To: Design
From: Engineering manager
Subject: Kick-off, vertical immersion coolant pump

Builders of small lathes and grinders need a pump that stands in the lid of the coolant tank and feeds the cutting zone. The coolant carries fine chips, and operators don't maintain pumps. We want an electric centrifugal pump, lowered through the lid and bolted down, at 6,000 a year.

**Duty**
- At least 35 L/min at 4.5 m head, measured at the outlet.
- Emulsion or thin oil at 5 to 50 °C; air up to 35 °C.
- Continuous running. Operators will shut the delivery valve with the pump on, for up to 10 minutes.
- 10,000 running hours with no planned work except clearing chips. That must need only hand tools and leave the motor closed.

**Fit**
- Lid to EN 12157: 100 mm hole, four M6 bolts on a 115 mm circle. All that hangs below the lid must pass the hole.
- The tank floor is 190 mm below the lid's upper face. The pump must still deliver with 80 mm of liquid in the tank. The surface can rise to 25 mm below the lid's upper face.
- Above that face, at most 220 mm high, and nothing more than 150 mm from the pump's axis.
- Outlet: G3/4 female thread to ISO 228, above the lid.
- Cable entry: M16 x 1.5 to EN 60423.
- At most 5 kg, since one person fits it at arm's length.

**Electrical**
- Three-phase, 60 Hz. The same pump must suit 230 V and 460 V, changed over by an electrician on site. The machine has its own motor breaker.
- Motor and connections to IP54, with a protective earth.

Processes, materials and suppliers are open. Please show how each target is met, and say plainly where one isn't or needs a test.

The designer's answer:

**What the duty asks for**

35 L/min at 4.5 m is 0.00058 m³/s x 9,810 N/m³ x 4.5 m = 26 W in the liquid. A small pump with open clearances may reach 40%, so the shaft needs about 65 W. I choose a 120 W motor, which leaves room for leakage and thicker oil.

Three load cases matter: continuous flow, a shut valve (I allow 0.8 bar in the chamber), and an impeller jammed by a chip while the motor gives its starting torque, estimated at 1.3 N m.

**Keeping chips away from seals and bearings**

A submerged motor would pass the lid: a 90 mm core with 3.5 mm walls is 97 mm across. But it needs a rubbing shaft seal in chip-laden coolant, which is the wearing part that 10,000 hours rules out. A long shaft with a bearing at the bottom has the same trouble.

So the motor stands above the lid, both bearings sit in it, and the shaft hangs free to the impeller. Nothing rubs in the liquid. The shaft leaves the chamber through a plain throat with 0.5 mm clearance a side, and the leakage falls back into the tank.

**Speed fixed by the lid hole**

Head follows tip speed. A two-pole motor at about 3,300 rpm with a 65 mm impeller gives 3.14 x 0.065 x 3,300 / 60 = 11.2 m/s. A four-pole motor at half the speed would need about 130 mm, which can't pass the hole. The chamber is 98 mm across, with room round the impeller for a volute and riser.

**Liquid path**

The inlet faces down, 31 mm above the tank floor. Three 11 mm feet keep it clear when the pump is set down on a bench. Six backward-curved vanes throw the liquid into one widening volute. A ramp turns it up, through a window in the chamber plate, into a hollow leg. The leg's bore tapers from 19.6 to 16.6 mm, so 35 L/min rises at 2.7 m/s at most. The volute's throat is narrower, roughly 100 mm², and runs at about 6 m/s.

The chamber plate and a shroud round the impeller's hub keep delivery pressure off the shaft throat. Twelve back vanes lower the pressure there further. A rubber bell on the shaft turns the leakage down and out, and a second ring under the flange throws off what creeps higher.

**One support from chamber to motor**

Chamber roof, legs, riser, flange, outlet and motor bowl are one moulding in PP-GF30. Separate tubes and plates would add sealed joints between chamber and outlet, and aluminium suffers in alkaline emulsion. Plastic creeps under screws, so split steel sleeves carry the preload of the four M6 and four M4 screws. A stainless band, 7 mm wide and 1.5 mm thick, is moulded round the G3/4 port so that a fitting can't split it.

**The long shaft**

The stem is 14 mm, the largest whole size that passes the 15 mm bearings. I estimate the first whirl near 6,800 rpm, still to be tested. At the impeller the shaft is 10 mm. Counting only the 6.4 mm round left under the keyway, with its 4.3 mm bore, 1.3 N m gives 32 MPa. Tripled for the keyway's notch, that is 96 MPa, against about 175 MPa at which C45 yields in shear.

The key presses on its hub with 1,300 / 5.6 = 232 N over 1.2 x 9 mm, or 21 MPa. Warm PP would creep at that, so the impeller is moulded round a brass hub. A shim behind the hub sets the vane gap to 0.6 mm.

**Motor and heat**

The 90 mm stator core is shrunk into a finned aluminium housing, 120 mm across. There is no fan, which would need a second shaft exit. The fit is 0.14 mm nominal and 0.083 mm at its loosest. At 100 °C the aluminium outgrows the steel by 0.00001 x 90 x 80 = 0.072 mm, so the core stays tight up to about 112 °C; the heat test must show that the housing stays below that.

The end shield carries the lower bearing. The shaft passes its nose through a greased gap, 0.2 mm a side and 9 mm long. A wave washer over the upper bearing takes out the end play.

**Two voltages and the terminal box**

Each phase has two halves, brought to nine studs. Brass links put the halves in series for 460 V, where all six lie in three pairs, or in parallel for 230 V, which takes five. On top of the motor, box and cover would bring the height to about 243 mm, so they sit on its side. A hollow base holds the box off the fins. A four-hole grommet seals the supply leads and a clamp takes their pull.

**Processes at 6,000 a year**

- Support, impeller, chamber plate and pump bottom are injection moulded. The support opens front and back, so its ribs lie that way with draft, and slides form bowl, chamber and port. Its seat, spigot and throat are turned afterwards.
- Housing, shield, base, box and cover are die-cast in A380, with draft and even walls. Bearing and stator seats are turned.
- Core sheets are stamped, and the rotor's cage is die-cast into its core, which needs closed slots.
- Shaft and hub are turned from bar, the outlet band from tube. Terminal links and rating plate are blanked from strip. Splash rings, entry grommet and terminal board are compression moulded; gaskets and slot film are die-cut.
- Bearings, key, screws, sleeves, O-rings, washers, shims, lead grommet and cable clamp are bought.

**Order of assembly**

1. Wind and bake the stator, then shrink it into the housing at 160 °C.
2. Press the rotor and bearings onto the shaft. Close the motor with the shield and four M3 screws; it can now be run alone.
3. Pass the shaft through the support, threading on both splash rings between the legs, and fit four M4 screws.
4. Fit shim, chamber plate, key, impeller, then the pump bottom with its O-ring and three screws.
5. Fit base and box, and snap in the entry grommet with the supply leads. Fit the board, the winding's leads and the links, clamp and connect the supply leads, and close the cover. Then test earth, insulation, direction and flow.

**Check against the brief**

- 35 L/min at 4.5 m: to be tested. I estimate about 5.5 m. The cage is A380, which conducts worse than pure aluminium, so I expect about 3,300 rpm at full load where a purer cage would hold nearly 3,500. That gives away up to 11% of the head.
- Shut valve: to be tested for heating. The pressure on the bottom is 0.08 MPa x 6,840 mm² = 547 N. The three screws are unevenly spaced, so the most loaded one takes about 200 N. Its hold in 7.7 mm of PP thread, warm and after repeated opening, isn't shown yet and needs a pull-out test.
- Continuous running in 50 °C coolant and 35 °C air: to be tested, for heat in the winding and creep in the support. Warm oil swells PP, so the moulded parts also need a soak in it.
- 10,000 hours: to be tested. No seal rubs, but bearing grease ages in a hot motor and chips wear the vanes. The grease's life has to be worked out from the measured bearing temperature, and halved for an upright shaft.
- Clearing chips: met. Three screws free the bottom, which has two pry notches, and one more frees the impeller.
- Lid: met. The largest diameter below it is the 99.5 mm spigot, and the flange has four 7 mm holes for M6 on the 115 mm circle.
- Tank depth: met, 170 mm. With 80 mm of liquid the feet are 60 mm under; air drawn into the inlet is to be tested.
- Highest level: met. The upper splash ring starts 11 mm below the lid's upper face, 14 mm above the liquid.
- Height: met, 191.5 mm. Reach: met, about 128 mm at the box cover's corners.
- G3/4 and M16 x 1.5: met.
- Mass: met, 4.25 kg.
- 230 and 460 V, with earth: met by the links and an earth screw of its own.
- IP54: to be tested, above all at the greased gap.

Weak spots that stay open:
- The motor may rock on its support at about 73 Hz, against 55 to 58 Hz running, and warm plastic lowers that. A 37% loss of stiffness, which hot PP-GF30 can reach, brings it to 58 Hz, so gussets and bowl must be stiffened before release.
- The housing may reach about 100 °C, which burns a hand; it has to be measured and marked. It also needs a guard or larger fins, which aren't in the model yet.
- The motor screws are reached with a long ball-end key through the flange's bolt holes, so the pump must leave the lid before the motor comes off.

design.py (build123d, millimetres) builds the pieces and their assembly, and ends with product, the parts list, where each made piece names the folder of its shop programs. Its other words: bodies: what moves as one, the first standing still; joins: how the copies of a body hold; joints: a tree, each at 0 in the pose drawn; flexible: thin and springy; cables: drawn only; order: each copy with the way it comes from, and how far; show: about six seconds of the product at work; stands: false if it is held, hung or bolted down; mounted: what a wall, door or bench holds; in_place: wound, tied or threaded where it sits; yearly: how many are made in a year; spec: the ratings, loads, sizes and flows of such a product; harnesses: wires and cables with their ends, holds and runs, cut to length; tolerances: datums, sizes and fits that matter, by piece. Part 1 of 2:

FILE: design.py
"""Sealless vertical immersion coolant pump: 120 W, 230/460 V three-phase, 44 L/min, 170 deep."""
import math
from itertools import pairwise

from build123d import *


# Sizes that end in _R are radii, and those in _Z heights above the feet.
M4, M4_CLEAR, WASHER_T, NUT_H, HEX_R, HEX_HEAD_H = 4, 4.5, 0.8, 3.2, 3.5, 2.8
LOCK_D, LOCK_B, LOCK_T, SPRING_T = 7.6, 1.5, 0.9, 0.5  # DIN 127 and DIN 137 washers
M3, M3_CLEAR = 3, 3.6
DRAFT, CAST_DRAFT = 0.6, 2
WALL, BLEND = 3.5, 1

# Stator housing
JOINT_Z, TOP_Z, RING_R, RING_H = 254, 361, 60, 7
BARREL_R, BARREL_TOP_R, CROWN = 50, 47.5, 8
FIN_PITCH, FIN_R, FIN_TOP_R, FIN_TIP, FIN_ROOT, FIN_BLEND = 20, 59.6, 55, 2.2, 7, 0.6
FIN_ROOT_R, LAST_FIN, PAD_FIN_Y, LOW_FIN_R, LOW_FIN_Z = 38, 150, 10, 53, 335
PAD_X, PAD_Z, PAD_SIDE, PAD_EAR, PAD_OPEN, PAD_PITCH = -58, 308.5, 56, 5.5, 48, 50
REGISTER_R, REGISTER_H, REGISTER_LEAD, RING_RECESS = 46, 7.5, (0.75, 2), (7, 4)
BUSH_X, BUSH_Z, BUSH_SEAT, PAD_THREAD = -46.6, 323, 17, 10
BUSH_BORE, BUSH_HOLE, BUSH_D, BUSH_GRIP, BUSH_LIP = 8, 12, 16, 3, 2  # silicone grommet round the winding's leads
TIE_R, TIE_ANGLES, TIE_SEAT_Z, TIE_POCKET = 52, (40, 140, 220, 320), 249, 4.8

# Two-pole cage motor
CORE_Z, CORE_H, STATOR_R, BORE_R, AIR_GAP = 280, 34, 45, 23, 0.3
SLOTS, SLOT_R, SLOT_W, SLOT_CORNER, SLOT_MOUTH = 18, (24.2, 35), (4.7, 8.5), 1.2, 2.2
FILM_T, FILM_OUT, LINER_R, WEDGE_R = 0.25, 2.5, 25.6, 28
END_TURN_R, END_TURN_H, END_TURN_GAP = (24, 40), 18, 3
BARS, BAR_R, BAR_W, SKEW = 14, (14.8, 21.8), (2.2, 5.3), 20
END_RING_R, END_RING_H = (13.5, 22.2), 12
SHRINK_FIT, ROTOR_FIT, BEARING_FIT, HUB_FIT, SLIP_FIT, MOULDED_FIT, TIE_SLEEVE_FIT = 0.14, 0.04, 0.01, 0.02, 0.04, 0.1, 0.07

# Bearings 6202-2Z to ISO 15, their wave washer and the end shield
BEARING_BORE, BEARING_D, BEARING_W, BEARING_SPLIT, BALL_R = 15, 35, 11, (21.4, 21.9), 1.2
LOWER_BEARING_Z, UPPER_BEARING_Z, HUB_R, ABUTMENT_R = 247, 343, 21.5, 14
WAVE_OD, WAVE_ID, WAVE_T, WAVE_H = 34.6, 29, 0.4, 1.7
SHIELD_R, SHIELD_T, SHIELD_RIM_R, SPIGOT_H, SHIELD_SCREW_R, SHIELD_THREAD = 53, 3, 41, 7, 49.5, 6
NOSE_Z, NOSE_R, NOSE_GAP, GREASE_Z, GREASE_D, GREASE_W = 236, 11, 0.2, (238, 241), 16, 1.3
SHIELD_PLAY, CENTRING_RIBS, BOWL_RIB_R, BOWL_RIB_Z, BOWL_RIB_ACROSS = 0.4, 8, 18, 240, 56
MOTOR_ORING, GROOVE_Z, GROOVE_W = (88, 2.5), 255.7, 3.3

# Shaft
SHAFT_D = 14
COLLAR_D, ROTOR_BORE, TIP_D, TIP_Z, SHOULDER_Z, TIP_THREAD, CENTRE_HOLE = 21, 19, 10, 20.5, 36, 13, 3
TIP_CENTRE, TIP_RECESS, RING_LEAD = 5.2, (4.3, 3.2), 3  # the centre's cone lies clear of the thread, as in DIN 332 D
KEY_B, KEY_L, KEY_Z, KEY_IN_SHAFT, KEY_IN_HUB = 3, 12, 28, 1.8, 1.4  # DIN 6885

# Pump support
SEAM_Z, SKIRT_Z, ROOF_Z, CHAMBER_R, DOME_R, DOME_EDGE = 25.5, 31, 41, 49, 47.8, 7
THROAT_R, THROAT_Z, THROAT_GAP, THROAT_CORE, SHROUD_R = 10.5, 48.5, 0.5, 13, (12, 14.5)
LEG_X, LEG_W, WEB_X, WEB_T = (-24, -20.5), 62, -42, 3
RISER_X, RISER_R = 33.5, 12.5
RISER_BORE = (19.6, 16.6)
# Flange to EN 12157 for a 100 lid hole, with its rim cut flat under the outlet, four bolt holes, the gussets to them and a ribbed spigot
FLANGE_Z, FLANGE_T, FLANGE_R, FLANGE_FLAT, BOLT_CIRCLE = 170, 4, 65, 55, 115
LID_SPIGOT_R, LID_SPIGOT_H, LID_SPIGOT_X = 49.75, 13, (-RISER_X, sum(LEG_X) / 2, RISER_X)
GUSSET_T, GUSSET_REACH, GUSSET_KNEE = 4.4, (33.5, 35), 200
BOLT_SLEEVE, TIE_SLEEVE = (7, 8.5, 3.5), (M4_CLEAR, 6.5, JOINT_Z - TIE_SEAT_Z)  # bore, outside, length: they take the screws' preload
NECK_R, NECK_Z, RIB_REACH, POST_X, POST_W = 16, 211, 48, -43, 28
VENT_X, VENT_Z = (-9, -4.5), (175.5, 192)
BOWL_R, BOWL_FOOT, BOWL_EDGE, RIM_R, RIM_H = 56.5, (54, 220), 15, 58, 4
OUTLET_Z, OUTLET_X, ELBOW_X, ELBOW_R, PORT_X, PORT_R = 191, 70, 35, 14.5, 55.5, 18.5
PIPE_D, PIPE_PITCH, PIPE_DEPTH, PIPE_CORE, PIPE_DRILLED = 26.44, 1.814, 16.5, 24.5, 19.5  # G3/4 port to ISO 228
STAY_X, STAY_W = (51.5, 54.5), 20
BAND_X, BAND_W, BAND_R = 59.5, 7, 17

# Pump bottom and impeller
FOOT_H, FOOT_R, FOOT_ARC, FOOT_ANGLES, BELT_Z, CUP_R = 11, 41, 24, (60, 180, 300), 20, 47.5
INLET_R, ROOM_R, LIP_R, LIP_Z = 14, 43, 45, 30
CHAMBER_ORING, GLAND_R, GLAND_Z, GLAND_LEAD = (90, 2), 46.65, (26.8, 29.3), (0.55, 1.6)
PRY_ANGLES, PRY_W, PRY_H = (15, 165), 8, 1.5  # notches for a screwdriver
BOSS_CIRCLE, BOSS_R, BOSS_ANGLES = 41.4, 3.5, (25, 140, 250)  # uneven, so that the volute fits only under the riser
BOSS_PILOT, BOSS_PILOT_Z, BOSS_CLEAR, BOSS_SEAT_Z, SEALING_WASHER = 2.8, 38.3, 3.8, 13.2, (3.7, 7, 0.5)
VOLUTE = ((34, -50), (34.9, 25), (35.8, 100), (37.4, 250), (ROOM_R, 310))  # radius and angle, from the tongue on
VOLUTE_END, RAMP_R, WINDOW_FROM, UNDER_POCKET = 20, 7, -40, ((42.4, 258), (44.5, 301))
PARTITION_T, PARTITION_COLLAR = 3, (17, 6)
IMPELLER_R, VANES, VANE_H, VANE_T, VANE_GAP, DISC_T, BACK_VANE_H = 32.5, 6, 6.5, 2.2, 0.6, 2.5, 4
VANE_LINE = ((12, 0), (21, -38), (31.2, -68))  # radius and angle, swept back
IMPELLER_HUB_R, IMPELLER_HUB_Z, INSERT_D, INSERT_GROOVE = 10.5, 19, 16, (15, 2)
SHIM_D, SHIM_T = 16, 1  # DIN 988, 0.2 to 1.8 by the depth from seam to shoulder: it sets the vane gap

# Splash rings
SPLASH_BORE, SPLASH_LEAD, SPLASH_Z, SPLASH_R = 13, 0.8, 44, 19
SPLASH_STEPS = ((SPLASH_R, 52), (14, 54.5), (13.7, 60), (12, 61.5), (9.5, 61.5), (9, 64))
FLINGER_Z, FLINGER_R, FLINGER_H = 159, 15, 8

# Terminal box: its pieces are built along z, outward from the pad
GASKET_T, GASKET_GAP = 1.5, 1.2
BASE_SIDE, BASE_EAR, BASE_H = 60, 7.5, 7
BASE_COLLAR, GASKET_HOLE = 7.2, 7.4
BOX_SIDE, BOX_H, BOX_TAPER, BOX_CORNER, BOX_EDGE, BOX_WALL = 93, 32.5, 9, 7, 5, 3
COVER_H, COVER_RIM, COVER_SIDE, COVER_EDGE, COVER_PITCH, COVER_SEAT = 18, 5, 89, 4, 79, 5
ENTRY_D, ENTRY_AT, ENTRY_PAD, SPARE_PAD = 16, 20, (48, 25), (36, 20)  # M16 x 1.5 to EN 60423
ENTRY_BOSS, ENTRY_THREAD, ENTRY_CORE, ENTRY_DRILLED, ENTRY_SEAT = (20, 12), 7.2, 14.5, 9.5, 12
GROMMET_NECK, GROMMET_BARB, GROMMET_FLANGE, GROMMET_CIRCLE = (12.5, 1.7), (14, 4.5), (17, 1.5), 2.8
CLIP_D, CLIP_W, CLIP_T, CLIP_GAP, CLIP_ARM, CLIP_AT = 10, 10, 1.2, 0.2, 13, (-17, -22)
CLIP_INSERT_D, CLIP_INSERT_HOLE = 10.5, 3
FLOOR_OPEN, STAND_R, BOARD_PITCH, BOARD_EAR_Y, BOARD_UP, EARTH_AT = 42, 4.2, 64, -6, 12, (32, -11.5)
COVER_THREAD, STAND_THREAD, STAND_H = 11, 8.5, 15.3
BOARD_SIDE, BOARD_T, STUD_PITCH, STUD_SEAT, BARRIER_L, BARRIER_T, BARRIER_H = 48, 7, 16, 4, 16, 2, 7
LINK_W, LINK_T, LINK_HOLE = 8, 0.8, 4.3
PLATE, PLATE_T, PLATE_CORNER = (54, 40), 0.5, 3

# Wiring. A ring's turn is the way its lead leaves the stud, as seen with the cover off.
WINDING_WIRE, SUPPLY_WIRE, COIL_AMPS = "AWG20 silicone 600 V", "AWG16 600 V", 0.38
LEAD_D, LEAD_GRIP, LEAD_STRIPPED = 3.1, 0.4, 8
LEAD_HOLES, RING_T, RING_TO_BEND = (-45, 45, 135, 225), 0.8, 17.5
COIL_LEAD_D, SLEEVE_L, UNDER_BOARD = 2, 30, 3.5
WINDING_LEADS = {  # in the order of the studs: net at 460 V, colour, ring's turn, length from the sleeve, way across the board
    "T1": ("L1", "blue", 215, 62),
    "T2": ("L2", "white", 280, 57),
    "T3": ("L3", "orange", 270, 60),
    "T7": ("U link", "pink", 135, 51),
    "T8": ("V link", "red", 135, 73, (-30, 28.5), (-19, 21), (-11, 23)),
    "T9": ("W link", "grey", 45, 51),
    "T4": ("U link", "yellow", 160, 59),
    "T5": ("V link", "black", 315, 73, (30, 28.5), (11.5, 16.5)),
    "T6": ("W link", "violet", 20, 59)}
SUPPLY_LEADS = {  # colour, ring's turn, lengths from grommet to clamp and on to the ring, loop under the cover
    "L1": ("black", 190, 32, 37, (-35, -20, 29), (-35.5, -7.5, 38)),
    "L2": ("red", 240, 32, 69, (-34, -20, 33), (-34, -21, 53), (-16, -21, 53), (-9.5, -20.5, 38)),
    "L3": ("yellow", 245, 24, 78, (-32, -24, 33), (-32, -24.5, 52), (-15, -24.5, 52), (7.5, -22, 38)),
    "PE": ("green", 240, 24, 109, (-36, -24, 29), (-36, -28, 53), (-14, -28, 53), (23, -27, 27))}
TAILS = {  # length from the grommet, and how each supply lead hangs under the box
    "L1": (95, (-87, -3, 255), (-102, -9, 244), (-106, -28, 229), (-105, -36, 212), (-105, -33, 196)),
    "L2": (98, (-90, -2, 259), (-104, -2, 253), (-110, -5, 240), (-126, 3, 187)),
    "L3": (116, (-90, 2, 256), (-121, 5, 239), (-120, 8, 208), (-116, 15, 174)),
    "PE": (101, (-86, 2, 253), (-94, -6, 244), (-101, -28, 231), (-100, -43, 216), (-97, -50, 197))}

ABOVE = (Align.CENTER, Align.CENTER, Align.MIN)
BELOW = (Align.CENTER, Align.CENTER, Align.MAX)
PAD = Plane((PAD_X, 0, PAD_Z), x_dir=(0, -1, 0), z_dir=(-1, 0, 0))
OUTLET = Plane((0, 0, OUTLET_Z), x_dir=(0, 0, 1), z_dir=(0, 1, 0))
BAND_PLACE = Location((BAND_X, 0, OUTLET_Z), (0, 90, 0))
SHAFT_TOP = UPPER_BEARING_Z + BEARING_W
FLOOR_Z = FOOT_H + WALL
SHIM_Z = SHOULDER_Z - SHIM_T
PARTITION_TOP = LIP_Z + PARTITION_T
BUSH = Plane((BUSH_X, 0, BUSH_Z), z_dir=(-1, 0, 0))
ENTRY = Plane((0, -BOX_SIDE / 2, ENTRY_AT))


def polar(radius, angle):
    return radius * math.cos(math.radians(angle)), radius * math.sin(math.radians(angle))


def corners(pitch):
    return [(x * pitch / 2, y * pitch / 2) for x, y in ((1, 1), (-1, 1), (-1, -1), (1, -1))]


def lean(height, angle):
    return height * math.tan(math.radians(angle))


TIES = [polar(TIE_R, a) for a in TIE_ANGLES]
SHIELD_SCREWS = [polar(SHIELD_SCREW_R, a) for a in range(0, 360, 90)]
BOLTS = [polar(BOLT_CIRCLE / 2, 45 + 90 * k) for k in range(4)]
BOSSES = [polar(BOSS_CIRCLE, a) for a in BOSS_ANGLES]
BOARD_SCREWS = [(side * BOARD_PITCH / 2, BOARD_EAR_Y) for side in (-1, 1)]
CLIP_SCREW = (CLIP_AT[0], CLIP_AT[1] - CLIP_ARM)
STANDS = [*((x, y + BOARD_UP) for x, y in BOARD_SCREWS), EARTH_AT, CLIP_SCREW]
PHASES = (-STUD_PITCH, 0, STUD_PITCH)
STUDS = [(x, y) for y in PHASES for x in PHASES]


def revolved(*points, mode=Mode.ADD, plane=Plane.XZ):
    """Feature: a section of (radius, height) or (radius, height, corner radius), turned about the plane's upright axis."""
    with BuildSketch(plane) as section:
        Polygon(*(p[:2] for p in points), align=None)
        for r, z, corner in (p for p in points if len(p) == 3):
            fillet(section.vertices().sort_by_distance((r, z))[0], corner)
    revolve(section.sketch, Axis(plane.origin, plane.y_dir), mode=mode)


def blend(part, radius=BLEND):
    """Feature: a fillet where the last feature meets the piece."""
    fillet(part.edges(Select.NEW), radius)


def rib(x, z, reach, taper=DRAFT, mode=Mode.ADD):
    """Feature: a drafted rib with rounded edges over the spans x and z, standing out to both sides of the parting plane y = 0."""
    with BuildPart() as plate:
        with BuildSketch(Plane.XZ):
            with Locations((sum(x) / 2, sum(z) / 2)):
                Rectangle(x[1] - x[0], z[1] - z[0])
        extrude(amount=reach, both=True, taper=taper)
        uprights = plate.edges().filter_by(Axis.Z).group_by(Axis.Y)
        fillet(uprights[0] + uprights[-1], BLEND)
    add(plate.part, mode=mode)


def frustum(z, height, side, taper, corner, mode=Mode.ADD):
    """Feature: a rounded square that narrows from z over the height, up or down."""
    with BuildSketch(Plane.XY.offset(z)) as wide:
        RectangleRounded(side, side, corner)
    with BuildSketch(Plane.XY.offset(z + height)) as narrow:
        RectangleRounded(*[side - 2 * lean(abs(height), taper)] * 2, corner)
    loft([wide.sketch, narrow.sketch], ruled=True, mode=mode)


def eared(side, ear, mode=Mode.ADD):
    """A square with an ear, or a notch, at each of the pad's four screws."""
    with BuildSketch() as outline:
        Rectangle(side, side)
        with Locations(*corners(PAD_PITCH)):
            Circle(ear, mode=mode)
        fillet([v for v in outline.vertices() if math.isclose(max(abs(v.X), abs(v.Y)), side / 2)], 2)
    return outline.sketch


def pockets_between(angles, radius, width, boss):
    """Curved pockets that core out a thick ring between the bosses of its screws."""
    margin = math.degrees((boss + width / 2) / radius)
    with BuildSketch() as pockets:
        for start, end in pairwise(angles):
            with BuildLine(mode=Mode.PRIVATE):
                arc = CenterArc((0, 0), radius, start + margin, end - start - 2 * margin)
            SlotArc(arc, width)
    return pockets.sketch


def tie_corners(grow):
    """The recesses for the four motor screws, open to the side; grown, they are the lugs behind those recesses."""
    x, y = (v - TIE_POCKET - grow for v in TIES[0])
    with BuildSketch() as outline:
        Polygon((x, y), (RING_R, y), (RING_R, RING_R), (x + 0.5, RING_R), align=None)
        fillet(outline.vertices().sort_by_distance((x, y))[0], TIE_POCKET + grow)
        mirror(about=Plane.XZ)
        mirror(about=Plane.YZ)
    return outline.sketch


# Motor

def housing_fins():
    blade = (FIN_ROOT_R, -FIN_ROOT / 2), (RING_R + 1, -FIN_TIP / 2), (RING_R + 1, FIN_TIP / 2), (FIN_ROOT_R, FIN_ROOT / 2)
    with BuildPart() as fins:
        with BuildSketch(Plane.XY.offset(JOINT_Z)):
            with PolarLocations(0, 2 * LAST_FIN // FIN_PITCH + 1, -LAST_FIN, 2 * LAST_FIN, endpoint=True):
                Polygon(*blade, align=None)
            with Locations(*(Pos(0, side * PAD_FIN_Y) * Rot(0, 0, 180) for side in (-1, 1))):  # the two at the pad lie square to it
                Polygon(*blade, align=None)
        extrude(amount=TOP_Z - JOINT_Z, taper=0.55)
        revolved((0, JOINT_Z), (FIN_R, JOINT_Z), (FIN_TOP_R, TOP_Z - 1, CROWN + 2), (0, TOP_Z - 1), mode=Mode.INTERSECT)
    return fins.part


def pad_sector():
    """The room between the two radial fins that flank the terminal box's pad."""
    with BuildPart() as sector:
        with BuildSketch():
            Polygon((0, 0), polar(2 * RING_R, LAST_FIN), polar(2 * RING_R, -LAST_FIN), align=None)
        extrude(amount=TOP_Z)
    return sector.part


def housing_pad():
    with BuildPart() as pad:
        with BuildSketch(PAD):
            add(eared(PAD_SIDE, PAD_EAR))
        extrude(amount=-20, taper=-CAST_DRAFT)
        add(pad_sector(), mode=Mode.INTERSECT)
    return pad.part


def housing_casting():
    ring_top, ceiling, seat_top = JOINT_Z + RING_H, TOP_Z - WALL, SHAFT_TOP + WAVE_H
    with BuildPart() as low_fin:
        for z, tip, width in ((ring_top, LOW_FIN_R, 2.8), (LOW_FIN_Z, BARREL_TOP_R + 1, 1.4)):
            with BuildSketch(Plane.XY.offset(z)):
                with Locations((tip - 2.5, 0)):
                    Rectangle(5, width)
        loft(ruled=True)
    with BuildPart() as barrel:
        revolved((0, JOINT_Z), (RING_R, JOINT_Z), (RING_R, ring_top), (BARREL_R, ring_top + 2.5, 4), (BARREL_TOP_R, TOP_Z, CROWN), (0, TOP_Z))
    with BuildPart() as housing:
        add(barrel.part)
        add(housing_fins())
        blend(housing, FIN_BLEND)
        add(housing_pad())
        with BuildSketch(PAD):
            add(eared(PAD_OPEN, PAD_EAR, Mode.SUBTRACT))
        extrude(amount=-21, taper=CAST_DRAFT, mode=Mode.SUBTRACT)
        add(barrel.part)
        with Locations(*(Rot(0, 0, a) for a in range(FIN_PITCH // 2 - LAST_FIN, LAST_FIN, FIN_PITCH) if a % 360 not in TIE_ANGLES)):
            add(low_fin.part)
        # The ring is cored out between the screws
        with BuildSketch(Plane.XY.offset(JOINT_Z)):
            add(pockets_between((*TIE_ANGLES, TIE_ANGLES[0] + 360), TIE_R + 1, RING_RECESS[0], TIE_POCKET))
            with Locations(*SHIELD_SCREWS):
                Circle(M3, mode=Mode.SUBTRACT)
        extrude(amount=RING_RECESS[1], taper=8, mode=Mode.SUBTRACT)
        # Register, stator seat and the upper bearing's hub
        revolved((0, JOINT_Z), (REGISTER_R + REGISTER_LEAD[0], JOINT_Z), (REGISTER_R, JOINT_Z + REGISTER_LEAD[1]), (REGISTER_R, JOINT_Z + REGISTER_H),
                 (STATOR_R, JOINT_Z + REGISTER_H + 2), (STATOR_R, CORE_Z + CORE_H), (STATOR_R - 1, CORE_Z + CORE_H), (STATOR_R - 2, ceiling, 4),
                 (HUB_R + 0.5, ceiling, 1.5), (HUB_R - 0.3, UPPER_BEARING_Z), (BEARING_D / 2 + 0.5, UPPER_BEARING_Z), (BEARING_D / 2, UPPER_BEARING_Z + 0.5),
                 (BEARING_D / 2, seat_top), (ABUTMENT_R, seat_top), (ABUTMENT_R - 1, ceiling), (0, ceiling), mode=Mode.SUBTRACT)
    return housing.part


def make_stator_housing():
    with BuildPart() as housing:
        add(housing_casting())
        with Locations(*((x, y, JOINT_Z) for x, y in TIES)):
            Cylinder(M4 / 2, 2 * RING_H, align=ABOVE, mode=Mode.SUBTRACT)
        with BuildSketch(PAD):
            with Locations(*corners(PAD_PITCH)):
                Circle(M4 / 2)
        extrude(amount=-PAD_THREAD, mode=Mode.SUBTRACT)
        with Locations(*((x, y, JOINT_Z) for x, y in SHIELD_SCREWS)):
            Cylinder(M3 / 2, SHIELD_THREAD, align=ABOVE, mode=Mode.SUBTRACT)
        with Locations(BUSH):
            Cylinder(BUSH_SEAT / 2, BUSH_X - PAD_X, align=ABOVE, mode=Mode.SUBTRACT)
            Hole(BUSH_HOLE / 2, 2 * BUSH_GRIP)
    return housing.part


def core_slots(count, radii, widths, inset=0):
    (inner, outer), (narrow, wide) = radii, (w / 2 for w in widths)
    with BuildSketch() as slots:
        with PolarLocations(0, count):
            Polygon((inner, -narrow), (outer, -wide), (outer, wide), (inner, narrow), align=None)
        fillet(slots.vertices(), SLOT_CORNER)
        if inset:
            offset(amount=-inset)
    return slots.sketch


def make_stator_core():
    with BuildPart() as core:
        with BuildSketch():
            Circle(STATOR_R + SHRINK_FIT / 2)
            Circle(BORE_R, mode=Mode.SUBTRACT)
            add(core_slots(SLOTS, SLOT_R, SLOT_W), mode=Mode.SUBTRACT)
            with PolarLocations(BORE_R, SLOTS):
                Rectangle(4, SLOT_MOUTH, mode=Mode.SUBTRACT)
        extrude(amount=CORE_H)
    return core.part


def slot_film(inset, edge, keep):
    """A trough of film that follows the slot's wall as far as the radius edge, and stands out at both ends of the core."""
    with BuildPart() as film:
        with BuildSketch(Plane.XY.offset(-FILM_OUT)):
            add(core_slots(1, SLOT_R, SLOT_W, inset))
            add(core_slots(1, SLOT_R, SLOT_W, inset + FILM_T), mode=Mode.SUBTRACT)
        extrude(amount=CORE_H + 2 * FILM_OUT)
        split(bisect_by=Plane.YZ.offset(edge), keep=keep)
    return film.part


def make_slot_liner():
    return slot_film(0, LINER_R, Keep.TOP)


def make_slot_wedge():
    """Closes the slot's mouth, and laps inside the liner."""
    return slot_film(FILM_T, WEDGE_R, Keep.BOTTOM)


def make_winding():
    # Three phases of enamelled wire; the laced end turns hold the phase papers and the inner star point
    inner, outer = END_TURN_R
    with BuildSketch() as coil_side:
        add(core_slots(1, SLOT_R, SLOT_W, FILM_T + 0.02))
        split(bisect_by=Plane.YZ.offset(WEDGE_R + FILM_T))
        add(core_slots(1, SLOT_R, SLOT_W, 2 * FILM_T + 0.02))
    with BuildPart() as winding:
        with BuildSketch(Plane.XY.offset(-END_TURN_H / 2)):
            with PolarLocations(0, SLOTS):
                add(coil_side.sketch)
        extrude(amount=CORE_H + END_TURN_H)
        for near, far in ((-END_TURN_GAP, -END_TURN_H), (CORE_H + END_TURN_GAP, CORE_H + END_TURN_H)):
            revolved((inner, near), (outer, near, 4), (outer, far, 6), (inner, far, 6))
    return winding.part


def rotor_bars():
    bar = Solid.extrude_linear_with_rotation(core_slots(1, BAR_R, BAR_W).face(), (0, 0, 0), (0, 0, CORE_H), SKEW)
    return [bar.rotate(Axis.Z, k * 360 / BARS) for k in range(BARS)]


def make_rotor_core():
    with BuildPart() as core:
        Cylinder(BORE_R - AIR_GAP, CORE_H, align=ABOVE)
        Hole(ROTOR_BORE / 2)
        add(rotor_bars(), mode=Mode.SUBTRACT)
    return core.part


def end_rings():
    inner, outer = END_RING_R
    with BuildPart() as rings:
        for near, far in ((0, -END_RING_H), (CORE_H, CORE_H + END_RING_H)):
            revolved((inner, near), (outer, near), (outer - 0.2, far, 1), (inner + 0.5, far, 1))
    return rings.part


def make_rotor_cage():
    with BuildPart() as cage:
        add(end_rings())
        add(rotor_bars())
    return cage.part


def shaft_outline():
    """Radius and height, from the impeller's end upward; both journals are 15 k6, and a cone leads the splash rings onto the stem."""
    tip, stem, journal, seat = (TIP_D - HUB_FIT) / 2, SHAFT_D / 2, (BEARING_BORE + BEARING_FIT) / 2, (ROTOR_BORE + ROTOR_FIT) / 2
    collar_z, lead = LOWER_BEARING_Z + BEARING_W, ROTOR_BORE / 2 - 0.25
    return [(tip - 0.5, TIP_Z), (tip, TIP_Z + 0.5), (tip, SHOULDER_Z), (stem - SPLASH_LEAD, SHOULDER_Z), (stem, SHOULDER_Z + RING_LEAD),
            (stem, LOWER_BEARING_Z - 2), (journal, LOWER_BEARING_Z), (journal, collar_z), (COLLAR_D / 2, collar_z), (COLLAR_D / 2, CORE_Z),
            (seat, CORE_Z), (seat, CORE_Z + CORE_H), (lead, CORE_Z + CORE_H + 2), (lead, UPPER_BEARING_Z),
            (journal, UPPER_BEARING_Z), (journal, SHAFT_TOP - 0.5), (journal - 0.5, SHAFT_TOP)]


KEYWAY = Plane((TIP_D / 2 - KEY_IN_SHAFT, 0, KEY_Z), x_dir=(0, 0, 1), z_dir=(1, 0, 0))


def make_shaft():
    with BuildPart() as shaft:
        revolved((0, TIP_Z + TIP_CENTRE), (lean(TIP_CENTRE, 30), TIP_Z), *shaft_outline(), (lean(CENTRE_HOLE, 30), SHAFT_TOP), (0, SHAFT_TOP - CENTRE_HOLE))
        with BuildSketch(KEYWAY):
            SlotOverall(KEY_L, KEY_B)
        extrude(amount=KEY_B, mode=Mode.SUBTRACT)
        with Locations((0, 0, TIP_Z)):
            Cylinder(M4 / 2, TIP_THREAD, align=ABOVE, mode=Mode.SUBTRACT)
            Cylinder(TIP_RECESS[0] / 2, TIP_RECESS[1], align=ABOVE, mode=Mode.SUBTRACT)
    return shaft.part


def shield_openings():
    """Holes for the shield's own screws, and notches that clear the pump support's lugs."""
    with BuildPart() as openings:
        with BuildSketch(Plane.XY.offset(JOINT_Z - SHIELD_T)):
            add(tie_corners(1))
            with Locations(*SHIELD_SCREWS):
                Circle(M3_CLEAR / 2)
        extrude(amount=SHIELD_T + 0.5, taper=CAST_DRAFT)
    return openings.part


def make_end_shield():
    """Screwed to the housing, it carries the lower bearing and centres the pump support; a narrow, greased gap in its nose shuts the motor round the shaft."""
    gap, spigot, root, seat = SHAFT_D / 2 + NOSE_GAP, REGISTER_R - SLIP_FIT / 2, MOTOR_ORING[0] / 2, BEARING_D / 2
    under, top, foot, mouth = JOINT_Z - SHIELD_T, JOINT_Z + SPIGOT_H, LOWER_BEARING_Z - 4, LOWER_BEARING_Z + BEARING_W + 1
    with BuildPart() as shield:
        revolved((gap, NOSE_Z), (NOSE_R - 0.3, NOSE_Z), (NOSE_R, foot, 1), (HUB_R, foot, 1.5), (HUB_R + 0.3, under, 1),
                 (SHIELD_R, under), (SHIELD_R, JOINT_Z), (spigot, JOINT_Z),
                 (spigot, GROOVE_Z), (root, GROOVE_Z), (root, GROOVE_Z + GROOVE_W), (spigot, GROOVE_Z + GROOVE_W), (spigot, top - 0.5), (spigot - 0.5, top),
                 (SHIELD_RIM_R + 0.5, top), (SHIELD_RIM_R, JOINT_Z, 1), (HUB_R, JOINT_Z, 1), (HUB_R - 0.4, mouth), (seat + 0.5, mouth), (seat, mouth - 0.5),
                 (seat, LOWER_BEARING_Z), (ABUTMENT_R, LOWER_BEARING_Z), (ABUTMENT_R - 1, foot + SHIELD_T), (gap + 1, foot + SHIELD_T), (gap, foot + SHIELD_T - 1))
        with BuildSketch(Plane.XY.offset(JOINT_Z)):
            with PolarLocations((HUB_R + SHIELD_RIM_R) / 2, 6, 30):
                Rectangle(SHIELD_RIM_R - HUB_R + 3, SHIELD_T)
        extrude(amount=4, taper=5)
        add(shield_openings(), mode=Mode.SUBTRACT)
        with Locations(*((0, 0, z) for z in GREASE_Z)):
            Cylinder(GREASE_D / 2, GREASE_W, align=ABOVE, mode=Mode.SUBTRACT)
    return shield.part


def make_rating_plate():
    with BuildPart() as plate:
        with BuildSketch():
            RectangleRounded(*PLATE, PLATE_CORNER)
        extrude(amount=PLATE_T)
    return plate.part


# Pump

def tie_pocket(grow, top):
    with BuildPart() as pocket:
        with BuildSketch(Plane.XY.offset(top)):
            add(tie_corners(grow))
        extrude(amount=NECK_Z - top, taper=-DRAFT if grow else 0)
    return pocket.part


def gusset(x, top, width, reach):
    """Feature: a post of that width under the bowl, from x on, that spreads toward two of the flange's bolts."""
    foot = FLANGE_Z + 2
    with BuildPart() as plate:
        rib((x, x + GUSSET_T), (foot, top), reach + 2)
        with BuildSketch(Plane.YZ):
            Polygon((0, foot), (reach, foot), (reach, GUSSET_KNEE), (width / 2, top), (0, top), align=None)
            mirror(about=Plane.YZ)
        extrude(amount=FLANGE_R, both=True, mode=Mode.INTERSECT)
    add(plate.part)


def support_outside():
    flange_top, rim_z, bowl_z = FLANGE_Z + FLANGE_T, JOINT_Z - RIM_H, BOWL_FOOT[1] + 6
    edge, under, rise = FLANGE_R + 1, FLANGE_Z - 0.1, lean(FLANGE_R, DRAFT)
    with BuildPart() as flange:
        with BuildSketch(Plane.XY.offset(FLANGE_Z - 1)):
            Circle(FLANGE_R)
        extrude(amount=2 * FLANGE_T)
        with BuildSketch(Plane.YZ.offset(FLANGE_FLAT)):
            Polygon((-edge, under), (0, under - rise), (edge, under), (edge, flange_top - rise), (0, flange_top), (-edge, flange_top - rise), align=None)
        extrude(amount=-2 * FLANGE_R, mode=Mode.INTERSECT)
    with BuildPart() as spigot:
        for x in LID_SPIGOT_X:
            rib((x - WALL / 2, x + WALL / 2), (FLANGE_Z - LID_SPIGOT_H, FLANGE_Z + 2), LID_SPIGOT_R)
        Cylinder(LID_SPIGOT_R + 0.5, JOINT_Z, align=ABOVE, mode=Mode.INTERSECT)
    with BuildPart() as body:
        # Chamber roof with the throat round the shaft
        revolved((0, SEAM_Z), (CHAMBER_R, SEAM_Z), (CHAMBER_R, SKIRT_Z), (DOME_R, SKIRT_Z + 0.5), (DOME_R - 0.5, ROOF_Z - 1, DOME_EDGE),
                 (THROAT_R, ROOF_Z + 0.5, 1.5), (THROAT_R, THROAT_Z), (0, THROAT_Z + 0.3))
        # Neck and motor bowl
        revolved((0, FLANGE_Z), (NECK_R, FLANGE_Z), (NECK_R + 0.3, NECK_Z, 3), (*BOWL_FOOT, BOWL_EDGE), (BOWL_R, rim_z - 0.5),
                 (RIM_R, rim_z), (RIM_R, JOINT_Z), (0, JOINT_Z))
        add(flange.part)
        blend(body)
        # T-leg and riser
        rib(LEG_X, (ROOF_Z - 3, FLANGE_Z + 2), LEG_W / 2)
        rib((WEB_X, LEG_X[0] + 1), (ROOF_Z - 3, FLANGE_Z + 2), WEB_T / 2)
        with Locations((RISER_X, 0, SKIRT_Z)):
            Cylinder(RISER_R, OUTLET_Z - SKIRT_Z, align=ABOVE)
        blend(body)
        add(spigot.part)
        # Elbow and port
        revolved((0, ELBOW_X - ELBOW_R), (ELBOW_R, ELBOW_X - ELBOW_R, ELBOW_R - 1), (ELBOW_R, STAY_X[0] - 3), (ELBOW_R + 1.5, STAY_X[0] + 1), (ELBOW_R + 1.5, PORT_X),
                 (PORT_R, PORT_X + 0.5), (PORT_R, BAND_X), (BAND_R, BAND_X), (BAND_R, BAND_X + BAND_W), (PORT_R - 0.5, BAND_X + BAND_W),
                 (PORT_R - 0.5, OUTLET_X, 1.2), (0, OUTLET_X), plane=OUTLET)
        # Ribs between flange and bowl
        rib((WEB_X + 1, -WEB_X), (FLANGE_Z + 2, bowl_z), WEB_T / 2)
        gusset(POST_X, bowl_z, POST_W, GUSSET_REACH[0])
        gusset(STAY_X[1] - GUSSET_T, BOWL_RIB_Z, STAY_W, GUSSET_REACH[1])
        rib((-WALL / 2, WALL / 2), (FLANGE_Z + 2, bowl_z), RIB_REACH)
        rib(STAY_X, (FLANGE_Z + 2, rim_z), STAY_W / 2)
        rib((RISER_X, STAY_X[0] + 1), (FLANGE_Z + 2, OUTLET_Z), WEB_T / 2)
        rib(VENT_X, VENT_Z, NECK_R + 2, taper=-1, mode=Mode.SUBTRACT)
        add(tie_pocket(0, TIE_SEAT_Z), mode=Mode.SUBTRACT)
    return body.part


def bowl_room():
    """Inside of bowl and neck, with four lugs for the motor's screws; small ribs give way to the end shield's rim, and centre it."""
    floor, recess_z = FLANGE_Z + FLANGE_T / 2, JOINT_Z - SHIELD_T - SHIELD_PLAY
    with BuildPart() as centring_rib:
        revolved((0, recess_z - 1), (1.5, recess_z - 1), (1.5, JOINT_Z - 1), (0.9, JOINT_Z), (0, JOINT_Z))
    with BuildPart() as room:
        revolved((0, FLANGE_Z - 1), (SHAFT_D / 2 + 1, FLANGE_Z - 1), (SHAFT_D / 2 + 1.2, floor), (NECK_R - WALL, floor, 1),
                 (NECK_R - WALL + 0.6, NECK_Z + 2.8, 3 + WALL), (BOWL_FOOT[0] - 3.3, BOWL_FOOT[1] + 2.8, BOWL_EDGE - WALL),
                 (SHIELD_R + SHIELD_PLAY - 0.1, recess_z), (SHIELD_R + SHIELD_PLAY, JOINT_Z), (0, JOINT_Z))
        add([tie_pocket(3, recess_z), tie_pocket(0.5, JOINT_Z)], mode=Mode.SUBTRACT)
        with BuildSketch(Plane.XY.offset(BOWL_RIB_Z)):
            with PolarLocations((BOWL_RIB_R + BOWL_R) / 2, 4):
                SlotOverall(BOWL_R - BOWL_RIB_R, VANE_T)
            with Locations((POST_X + GUSSET_T / 2, 0)):
                SlotOverall(BOWL_RIB_ACROSS, VANE_T, rotation=90)
        extrude(amount=NECK_Z - BOWL_RIB_Z, taper=-DRAFT, mode=Mode.SUBTRACT)
        with PolarLocations(SHIELD_R + 1.5 - MOULDED_FIT / 2, CENTRING_RIBS, 180 / CENTRING_RIBS):
            add(centring_rib.part, mode=Mode.SUBTRACT)
        with Locations(*((x, y, JOINT_Z) for x, y in TIES)):
            Cylinder((TIE_SLEEVE[1] - TIE_SLEEVE_FIT) / 2, TIE_SLEEVE[2], align=BELOW)
    return room.part


def screw_lugs(grow=0):
    with BuildSketch() as lugs:
        for angle in BOSS_ANGLES:
            SlotCenterPoint(polar(LIP_R, angle), polar(BOSS_CIRCLE, angle), 2 * (BOSS_R + grow))
    return lugs.sketch


def chamber_room():
    """Inside of the chamber's roof and the riser; a shroud round the impeller's hub keeps the delivery off the shaft's throat."""
    throat, ceiling, (inner, outer) = THROAT_CORE / 2, ROOF_Z - WALL, SHROUD_R
    with BuildPart() as room:
        revolved((0, SEAM_Z), (GLAND_R + GLAND_LEAD[0], SEAM_Z), (GLAND_R, SEAM_Z + GLAND_LEAD[1]), (GLAND_R, GLAND_Z[1]), (LIP_R + 0.2, GLAND_Z[1]),
                 (LIP_R + 0.1, PARTITION_TOP), (ROOM_R + 0.7, PARTITION_TOP), (ROOM_R + 0.6, ceiling - 0.5, 3), (outer + 0.1, ceiling + 0.5, 1), (outer, LIP_Z),
                 (inner + 0.1, LIP_Z), (inner, ceiling + 1.3, 1), (throat + 0.15, ceiling + 1.3), (throat, THROAT_Z + 0.3), (0, THROAT_Z + 0.3))
        with BuildSketch(Plane.XY.offset(LIP_Z)):
            add(screw_lugs())
        extrude(amount=ROOF_Z - LIP_Z, taper=-DRAFT, mode=Mode.SUBTRACT)
        with Locations(*((x, y, LIP_Z) for x, y in BOSSES)):
            Cone(BOSS_PILOT / 2 + 0.1, BOSS_PILOT / 2, BOSS_PILOT_Z - LIP_Z, align=ABOVE)
        with Locations((RISER_X, 0, SEAM_Z)):
            Cone(RISER_BORE[0] / 2, RISER_BORE[1] / 2, OUTLET_Z - SEAM_Z, align=ABOVE)
    return room.part


def outlet_room():
    bore = ELBOW_R - 4
    with BuildPart() as room:
        revolved((0, ELBOW_X - bore), (bore, ELBOW_X - bore, bore - 1), (bore + 0.6, STAY_X[0] - 3), (PIPE_CORE / 2 - 0.3, STAY_X[0]),
                 (PIPE_CORE / 2 - 0.1, OUTLET_X), (0, OUTLET_X), plane=OUTLET)
    return room.part


def support_moulding():
    with BuildPart() as support:
        add(support_outside())
        add([bowl_room(), chamber_room(), outlet_room()], mode=Mode.SUBTRACT)
    return support.part


def make_pump_support():
    floor, low = OUTLET_X - PIPE_DRILLED, FLANGE_Z - LID_SPIGOT_H
    with BuildPart() as support:
        add(support_moulding())
        # Seat, spigot and throat are turned true to the motor's joint, and the G3/4 port is tapped
        revolved((LID_SPIGOT_R, FLANGE_Z), (FLANGE_R + 1, FLANGE_Z), (FLANGE_R + 1, low), (LID_SPIGOT_R, low), mode=Mode.SUBTRACT)
        Cylinder(SHAFT_D / 2 + THROAT_GAP, THROAT_Z + 1, align=ABOVE, mode=Mode.SUBTRACT)
        revolved((0, floor - lean(PIPE_CORE / 2, 31)), (PIPE_CORE / 2, floor), (PIPE_CORE / 2, OUTLET_X - PIPE_DEPTH), (PIPE_D / 2, OUTLET_X - PIPE_DEPTH),
                 (PIPE_D / 2, OUTLET_X), (0, OUTLET_X), plane=OUTLET, mode=Mode.SUBTRACT)
        with Locations(*((x, y, FLANGE_Z) for x, y in BOLTS)):
            Cylinder((BOLT_SLEEVE[1] - MOULDED_FIT) / 2, 3 * FLANGE_T, mode=Mode.SUBTRACT)
    return support.part


def make_outlet_band():
    """Moulded into the port, so that a fitting can't split it."""
    return make_ring(2 * BAND_R, 2 * PORT_R, BAND_W)


def volute():
    """The spiral room round the impeller; behind the tongue it runs on to the riser."""
    (start, angle), (second, _) = VOLUTE[:2]
    with BuildSketch() as room:
        with BuildLine():
            wall = first = ThreePointArc(*(polar(*p) for p in VOLUTE[:3]))
            for p in VOLUTE[3:]:
                wall = TangentArc(wall @ 1, polar(*p), tangent=wall % 1)
            outside = RadiusArc(wall @ 1, polar(ROOM_R, VOLUTE_END), -ROOM_R)
            tongue = TangentArc(first @ 0, polar(start + VANE_T, angle), tangent=-(first % 0))
            inside = TangentArc(tongue @ 1, polar(second + VANE_T, VOLUTE_END), tangent=tongue % 1)
            Line(outside @ 1, inside @ 1)
        make_face()
    return room.sketch


def under_pocket():
    """Cores out, from below, where the spiral runs into the outer wall."""
    with BuildPart() as pocket:
        with BuildSketch(Plane.XY.offset(FOOT_H)):
            with BuildLine():
                arc = RadiusArc(*(polar(*p) for p in UNDER_POCKET), -ROOM_R)
            SlotArc(arc, VANE_T)
        extrude(amount=SEAM_Z - 1 - FOOT_H, taper=DRAFT)
    return pocket.part


def pry_notches():
    with BuildPart() as notches:
        with Locations(*(Rot(0, 0, a) * Pos(CHAMBER_R, 0, SEAM_Z) for a in PRY_ANGLES)):
            Box(2 * (CHAMBER_R - GLAND_R), PRY_W, PRY_H, align=BELOW)
    return notches.part


def make_pump_bottom():
    end = polar(ROOM_R - 3, VOLUTE_END)[1]
    with BuildPart() as ramp:  # turns the liquid up into the riser
        with BuildSketch(Plane.YZ):
            with Locations((end - RAMP_R, FLOOR_Z + RAMP_R)):
                Rectangle(RAMP_R + 2, RAMP_R, align=(Align.MIN, Align.MAX))
                Circle(RAMP_R, mode=Mode.SUBTRACT)
        extrude(amount=LIP_R)
        add(make_ring(2 * VOLUTE[1][0] + VANE_T / 2, ROOM_R + LIP_R, LIP_Z), mode=Mode.INTERSECT)
    with BuildPart() as foot:
        with BuildSketch(Plane.XY.offset(FOOT_H)):
            with BuildLine():
                arc = CenterArc((0, 0), FOOT_R - WALL / 2, -FOOT_ARC / 2 + 2, FOOT_ARC - 4)
            SlotArc(arc, WALL)
        extrude(amount=-FOOT_H, taper=CAST_DRAFT)
    with BuildPart() as bottom:
        revolved((INLET_R + 0.2, FOOT_H, 2), (CUP_R - 0.3, FOOT_H, 3), (CUP_R, BELT_Z), (CHAMBER_R - 0.1, BELT_Z + 1), (CHAMBER_R, SEAM_Z),
                 (GLAND_R - 0.1, SEAM_Z), (GLAND_R - 0.1, GLAND_Z[0]), (LIP_R, GLAND_Z[0]), (LIP_R, LIP_Z - 0.3), (LIP_R - 0.2, LIP_Z),
                 (INLET_R + 1, LIP_Z), (INLET_R, FLOOR_Z))
        with Locations(*(Rot(0, 0, a) for a in FOOT_ANGLES)):
            add(foot.part)
        # The volute, and pockets that core out its wall between the screws
        with BuildSketch(Plane.XY.offset(LIP_Z)):
            add([volute(), pockets_between(BOSS_ANGLES, BOSS_CIRCLE, 2 * VANE_T, BOSS_R - 0.2)])
        extrude(amount=FLOOR_Z - LIP_Z, taper=DRAFT, mode=Mode.SUBTRACT)
        add(under_pocket(), mode=Mode.SUBTRACT)
        add(ramp.part)
        with Locations(*((x, y, BOSS_SEAT_Z) for x, y in BOSSES)):
            Cone(BOSS_CLEAR / 2, BOSS_CLEAR / 2 + 0.15, LIP_Z - BOSS_SEAT_Z, align=ABOVE, mode=Mode.SUBTRACT)
            Cone(SEALING_WASHER[1] / 2 + 0.2, SEALING_WASHER[1] / 2 + 0.1, WALL, align=BELOW, mode=Mode.SUBTRACT)
        add(pry_notches(), mode=Mode.SUBTRACT)
    return bottom.part


def make_chamber_plate():
    """Covers the volute but for a window under the riser; the impeller's back vanes run beneath it."""
    rim, bore, (collar, height) = LIP_R - 0.2, SHROUD_R[1] + SLIP_FIT, PARTITION_COLLAR
    with BuildPart() as plate:
        revolved((bore, LIP_Z), (rim - 0.1, LIP_Z), (rim, PARTITION_TOP), (collar + 0.1, PARTITION_TOP, 1), (collar, LIP_Z + height), (bore + 0.075, LIP_Z + height))
        with BuildSketch(Plane.XY.offset(LIP_Z)):
            Polygon((0, 0), polar(2 * rim, WINDOW_FROM), polar(2 * rim, BOSS_ANGLES[0]), align=None)
            Circle(VOLUTE[0][0] + VANE_T, mode=Mode.SUBTRACT)
            add(screw_lugs(0.15))
        extrude(amount=PARTITION_T, mode=Mode.SUBTRACT)
    return plate.part


DISC_Z = FLOOR_Z + VANE_GAP + VANE_H
INSERT_GROOVE_Z = DISC_Z + 1


def make_impeller_hub():
    """A knurled brass bush, moulded into the impeller: it takes the key and the screw's preload. The bore is 10 H7."""
    root, width = INSERT_GROOVE
    with BuildPart() as hub:
        with BuildSketch(Plane.XY.offset(IMPELLER_HUB_Z)):
            Circle(INSERT_D / 2)
            Circle(TIP_D / 2, mode=Mode.SUBTRACT)
            Rectangle(TIP_D / 2 + KEY_IN_HUB, KEY_B, align=(Align.MIN, Align.CENTER), mode=Mode.SUBTRACT)
        extrude(amount=SHIM_Z - IMPELLER_HUB_Z)
        with Locations((0, 0, INSERT_GROOVE_Z)):
            add(make_ring(root, INSERT_D, width), mode=Mode.SUBTRACT)
    return hub.part


def make_impeller():
    """Open, with vanes swept back for running counterclockwise, as seen from above; radial back vanes take the pressure off the shaft's throat."""
    bore, back, top = INSERT_GROOVE[0] / 2, DISC_Z + DISC_T, SHIM_Z - 1
    with BuildPart() as impeller:
        revolved((bore, DISC_Z), (IMPELLER_R, DISC_Z), (IMPELLER_R, back), (IMPELLER_HUB_R, back), (IMPELLER_HUB_R - 0.2, top), (bore, top))
        with BuildSketch(Plane.XY.offset(DISC_Z)):
            with BuildLine():
                vane = ThreePointArc(*(polar(*p) for p in VANE_LINE))
            with PolarLocations(0, VANES):
                SlotArc(vane, VANE_T)
        extrude(amount=-VANE_H, taper=1)
        with BuildSketch(Plane.XY.offset(back)):
            with PolarLocations((bore + IMPELLER_R) / 2, 2 * VANES):
                SlotOverall(IMPELLER_R - bore - 0.4, VANE_T - 0.4)
        extrude(amount=BACK_VANE_H, taper=1)
        add(make_impeller_hub(), mode=Mode.SUBTRACT)
    return impeller.part


def make_lower_splash_ring():
    """A bell over the throat: it turns the leakage down and flings it out between the legs."""
    bore, roof, top = SPLASH_BORE / 2, THROAT_Z + 2, SPLASH_STEPS[-1][1]
    with BuildPart() as ring:
        revolved((bore, roof), (SPLASH_R - 4, roof, 2), (SPLASH_R - 3, SPLASH_Z),
                 (SPLASH_R + 0.2, SPLASH_Z), *SPLASH_STEPS, (bore + SPLASH_LEAD, top), (bore, top - SPLASH_LEAD))
    return ring.part

def make_upper_splash_ring():
    bore = SPLASH_BORE / 2
    with BuildPart() as ring:
        revolved((bore, 0), (9.5, 0), (10, FLINGER_H - 3, 1), (FLINGER_R, FLINGER_H - 1.5), (FLINGER_R, FLINGER_H),
                 (bore + SPLASH_LEAD, FLINGER_H), (bore, FLINGER_H - SPLASH_LEAD))
    return ring.part


# Terminal box

def make_box_base():
    """Bare collars pass through both gaskets: they set the squeeze, and earth base and motor to the box."""
    with BuildPart() as base:
        extrude(eared(BASE_SIDE, BASE_EAR), BASE_H, taper=CAST_DRAFT)
        extrude(eared(PAD_OPEN, PAD_EAR, Mode.SUBTRACT), BASE_H, taper=2 * CAST_DRAFT, mode=Mode.SUBTRACT)
        with Locations(*((x, y, BASE_H / 2) for x, y in corners(PAD_PITCH))):
            Cylinder(BASE_COLLAR / 2, BASE_H + 2 * GASKET_GAP)
            Cone(M4_CLEAR / 2 + 0.3, M4_CLEAR / 2, BASE_H + 2 * GASKET_GAP, mode=Mode.SUBTRACT)
    return base.part


def make_base_gasket():
    with BuildPart() as gasket:
        with BuildSketch():
            add(eared(BASE_SIDE - 2, BASE_EAR - 1))
            add(eared(PAD_OPEN, PAD_EAR + 1, Mode.SUBTRACT), mode=Mode.SUBTRACT)
            with Locations(*corners(PAD_PITCH)):
                Circle(GASKET_HOLE / 2, mode=Mode.SUBTRACT)
        extrude(amount=GASKET_T)
    return gasket.part


def box_room(z, depth, side, taper, boss):
    """Inside of the box or its cover, from the mouth at z, less the four screw bosses."""
    with BuildPart() as room:
        frustum(z, depth, side - 2 * BOX_WALL, taper, BOX_CORNER)
        with BuildSketch(Plane.XY.offset(z)):
            with Locations(*corners(COVER_PITCH + 2 * boss)):
                RectangleRounded(4 * boss, 4 * boss, boss)
        extrude(amount=depth, taper=-CAST_DRAFT, mode=Mode.SUBTRACT)
        fillet(room.faces().sort_by(Axis.Z)[0 if depth < 0 else -1].edges(), 1.5)
    return room.part


def box_casting():
    with BuildPart() as entry_boss:  # thickens the wall for a gland's whole thread and the grommet's seat
        with BuildSketch(Plane.XY.offset(BOX_WALL)):
            with Locations((0, -BOX_SIDE / 2)):
                RectangleRounded(ENTRY_BOSS[0], 2 * ENTRY_BOSS[1], 2)
        extrude(amount=BOX_H, taper=1)
    with BuildPart() as web:  # ties the cable clamp's stand to the wall
        with BuildSketch(Plane.XY.offset(BOX_WALL)):
            SlotCenterPoint((CLIP_SCREW[0], -BOX_SIDE / 2), CLIP_SCREW, 2 * BOX_WALL)
        extrude(amount=STAND_H - BOX_WALL, taper=CAST_DRAFT + 1)
    with BuildPart() as box:
        frustum(BOX_H, -BOX_H, BOX_SIDE, BOX_TAPER, BOX_CORNER)
        fillet(box.faces().sort_by(Axis.Z)[0].edges(), BOX_EDGE)
        # Flat pads: the cable entry below, and a spare one at the back
        for way, (width, depth) in (((0, -1, 0), ENTRY_PAD), ((-1, 0, 0), SPARE_PAD)):
            face = Plane(Vector(way) * (BOX_SIDE / 2 + 0.3) + (0, 0, BOX_H), x_dir=Vector(0, 0, 1).cross(Vector(way)), z_dir=Vector(way) - (0, 0, lean(1, 1)))
            with BuildSketch(face):
                RectangleRounded(width, 2 * depth, BOX_CORNER)
            extrude(amount=-6)
        split(bisect_by=Plane.XY.offset(BOX_H), keep=Keep.BOTTOM)
        add(box_room(BOX_H, BOX_WALL - BOX_H, BOX_SIDE, BOX_TAPER, STAND_R) - entry_boss.part - web.part, mode=Mode.SUBTRACT)
        with Locations(*((x, y, BOX_WALL) for x, y in STANDS)):
            Cone(STAND_R + 0.6, STAND_R, STAND_H - BOX_WALL, align=ABOVE)
        frustum(BOX_WALL, -BOX_WALL, FLOOR_OPEN, 6, BOX_EDGE, mode=Mode.SUBTRACT)
        with Locations(*corners(PAD_PITCH)):
            Cone(M4_CLEAR / 2, M4_CLEAR / 2 + 0.2, BOX_WALL, align=ABOVE, mode=Mode.SUBTRACT)
    return box.part


def make_terminal_box():
    with BuildPart() as box:
        add(box_casting())
        with Locations(*((x, y, BOX_H) for x, y in corners(COVER_PITCH))):
            Hole(M4 / 2, COVER_THREAD)
        with Locations(*((x, y, STAND_H) for x, y in STANDS)):
            Hole(M4 / 2, STAND_THREAD)
        # The entry's thread, its run-out and a plain seat for the grommet
        thread, core, seat, end = ENTRY_D / 2, ENTRY_CORE / 2, ENTRY_SEAT / 2, ENTRY_BOSS[1] + 1
        revolved((0, -1), (thread, -1), (thread, ENTRY_THREAD), (core, ENTRY_THREAD), (core, ENTRY_DRILLED), (seat, ENTRY_DRILLED + lean(core - seat, 31)),
                 (seat, end), (0, end), plane=ENTRY, mode=Mode.SUBTRACT)
    return box.part


def make_box_cover():
    with BuildPart() as ear:
        revolved((0, 0), (BOX_CORNER - 0.3, 0), (BOX_CORNER - 0.6, COVER_H, 1), (0, COVER_H))
    with BuildPart() as cover:
        frustum(0, COVER_RIM, BOX_SIDE, CAST_DRAFT, BOX_CORNER)
        frustum(0, COVER_H, COVER_SIDE, 2 * CAST_DRAFT, BOX_CORNER)
        fillet(cover.faces().sort_by(Axis.Z)[-1].edges(), COVER_EDGE)
        with Locations(*corners(COVER_PITCH)):
            add(ear.part)
        add(box_room(0, COVER_H - BOX_WALL + 0.5, COVER_SIDE + 1, 2 * CAST_DRAFT, BOX_CORNER - 0.5), mode=Mode.SUBTRACT)
        with Locations(*corners(COVER_PITCH)):  # sunk screws
            Cone(M4_CLEAR / 2, M4_CLEAR / 2 + 0.3, COVER_SEAT, align=ABOVE, mode=Mode.SUBTRACT)
            with Locations((0, 0, COVER_SEAT)):
                Cone(4.3, 4.8, COVER_H - COVER_SEAT, align=ABOVE, mode=Mode.SUBTRACT)
    return cover.part


def make_cover_gasket():
    with BuildSketch() as window:
        Rectangle(BOX_SIDE - 9, BOX_SIDE - 9)
        with Locations(*corners(COVER_PITCH)):
            Circle(BOX_CORNER - 1, mode=Mode.SUBTRACT)
    with BuildPart() as gasket:
        with BuildSketch():
            RectangleRounded(BOX_SIDE - 0.5, BOX_SIDE - 0.5, BOX_CORNER)
            add(window.sketch, mode=Mode.SUBTRACT)
            with Locations(*corners(COVER_PITCH)):
                Circle(M4_CLEAR / 2, mode=Mode.SUBTRACT)
        extrude(amount=GASKET_T)
    return gasket.part


def make_entry_grommet():
    """Snapped from inside into the plain seat behind the entry's thread, it seals round the four leads; it comes out where a gland is fitted."""
    (neck, grip), (barb, length), (flange, lip) = GROMMET_NECK, GROMMET_BARB, GROMMET_FLANGE
    with BuildPart() as grommet:
        revolved((0, -lip), (flange / 2, -lip), (flange / 2, 0), (neck / 2, 0), (neck / 2, grip), (barb / 2, grip + 0.5), (ENTRY_SEAT / 2 - 0.5, length), (0, length))
        with PolarLocations(GROMMET_CIRCLE, 4):
            Hole((LEAD_D - LEAD_GRIP) / 2)
    return grommet.part


def make_terminal_board():
    """Nine studs, a column for each phase; barriers part the three that take the supply."""
    with BuildPart() as board:
        with BuildSketch():
            RectangleRounded(BOARD_SIDE, BOARD_SIDE, 3)
            with Locations((0, BOARD_EAR_Y)):
                SlotCenterToCenter(BOARD_PITCH, 10)
        extrude(amount=BOARD_T, taper=CAST_DRAFT)
        with BuildSketch(Plane.XY.offset(BOARD_T)):
            with Locations(*((side * STUD_PITCH / 2, (BARRIER_L - BOARD_SIDE) / 2 + 1) for side in (-1, 1))):
                SlotOverall(BARRIER_L, BARRIER_T, rotation=90)
        extrude(amount=BARRIER_H, taper=CAST_DRAFT)
        with BuildSketch():
            with Locations(*STUDS):
                RegularPolygon(HEX_R + 0.15, 6, major_radius=False)  # holds a stud's head against turning
        extrude(amount=STUD_SEAT, taper=1, mode=Mode.SUBTRACT)
        with Locations(*STUDS, *BOARD_SCREWS):
            Cone(LINK_HOLE / 2, M4_CLEAR / 2, BOARD_T, align=ABOVE, mode=Mode.SUBTRACT)
    return board.part
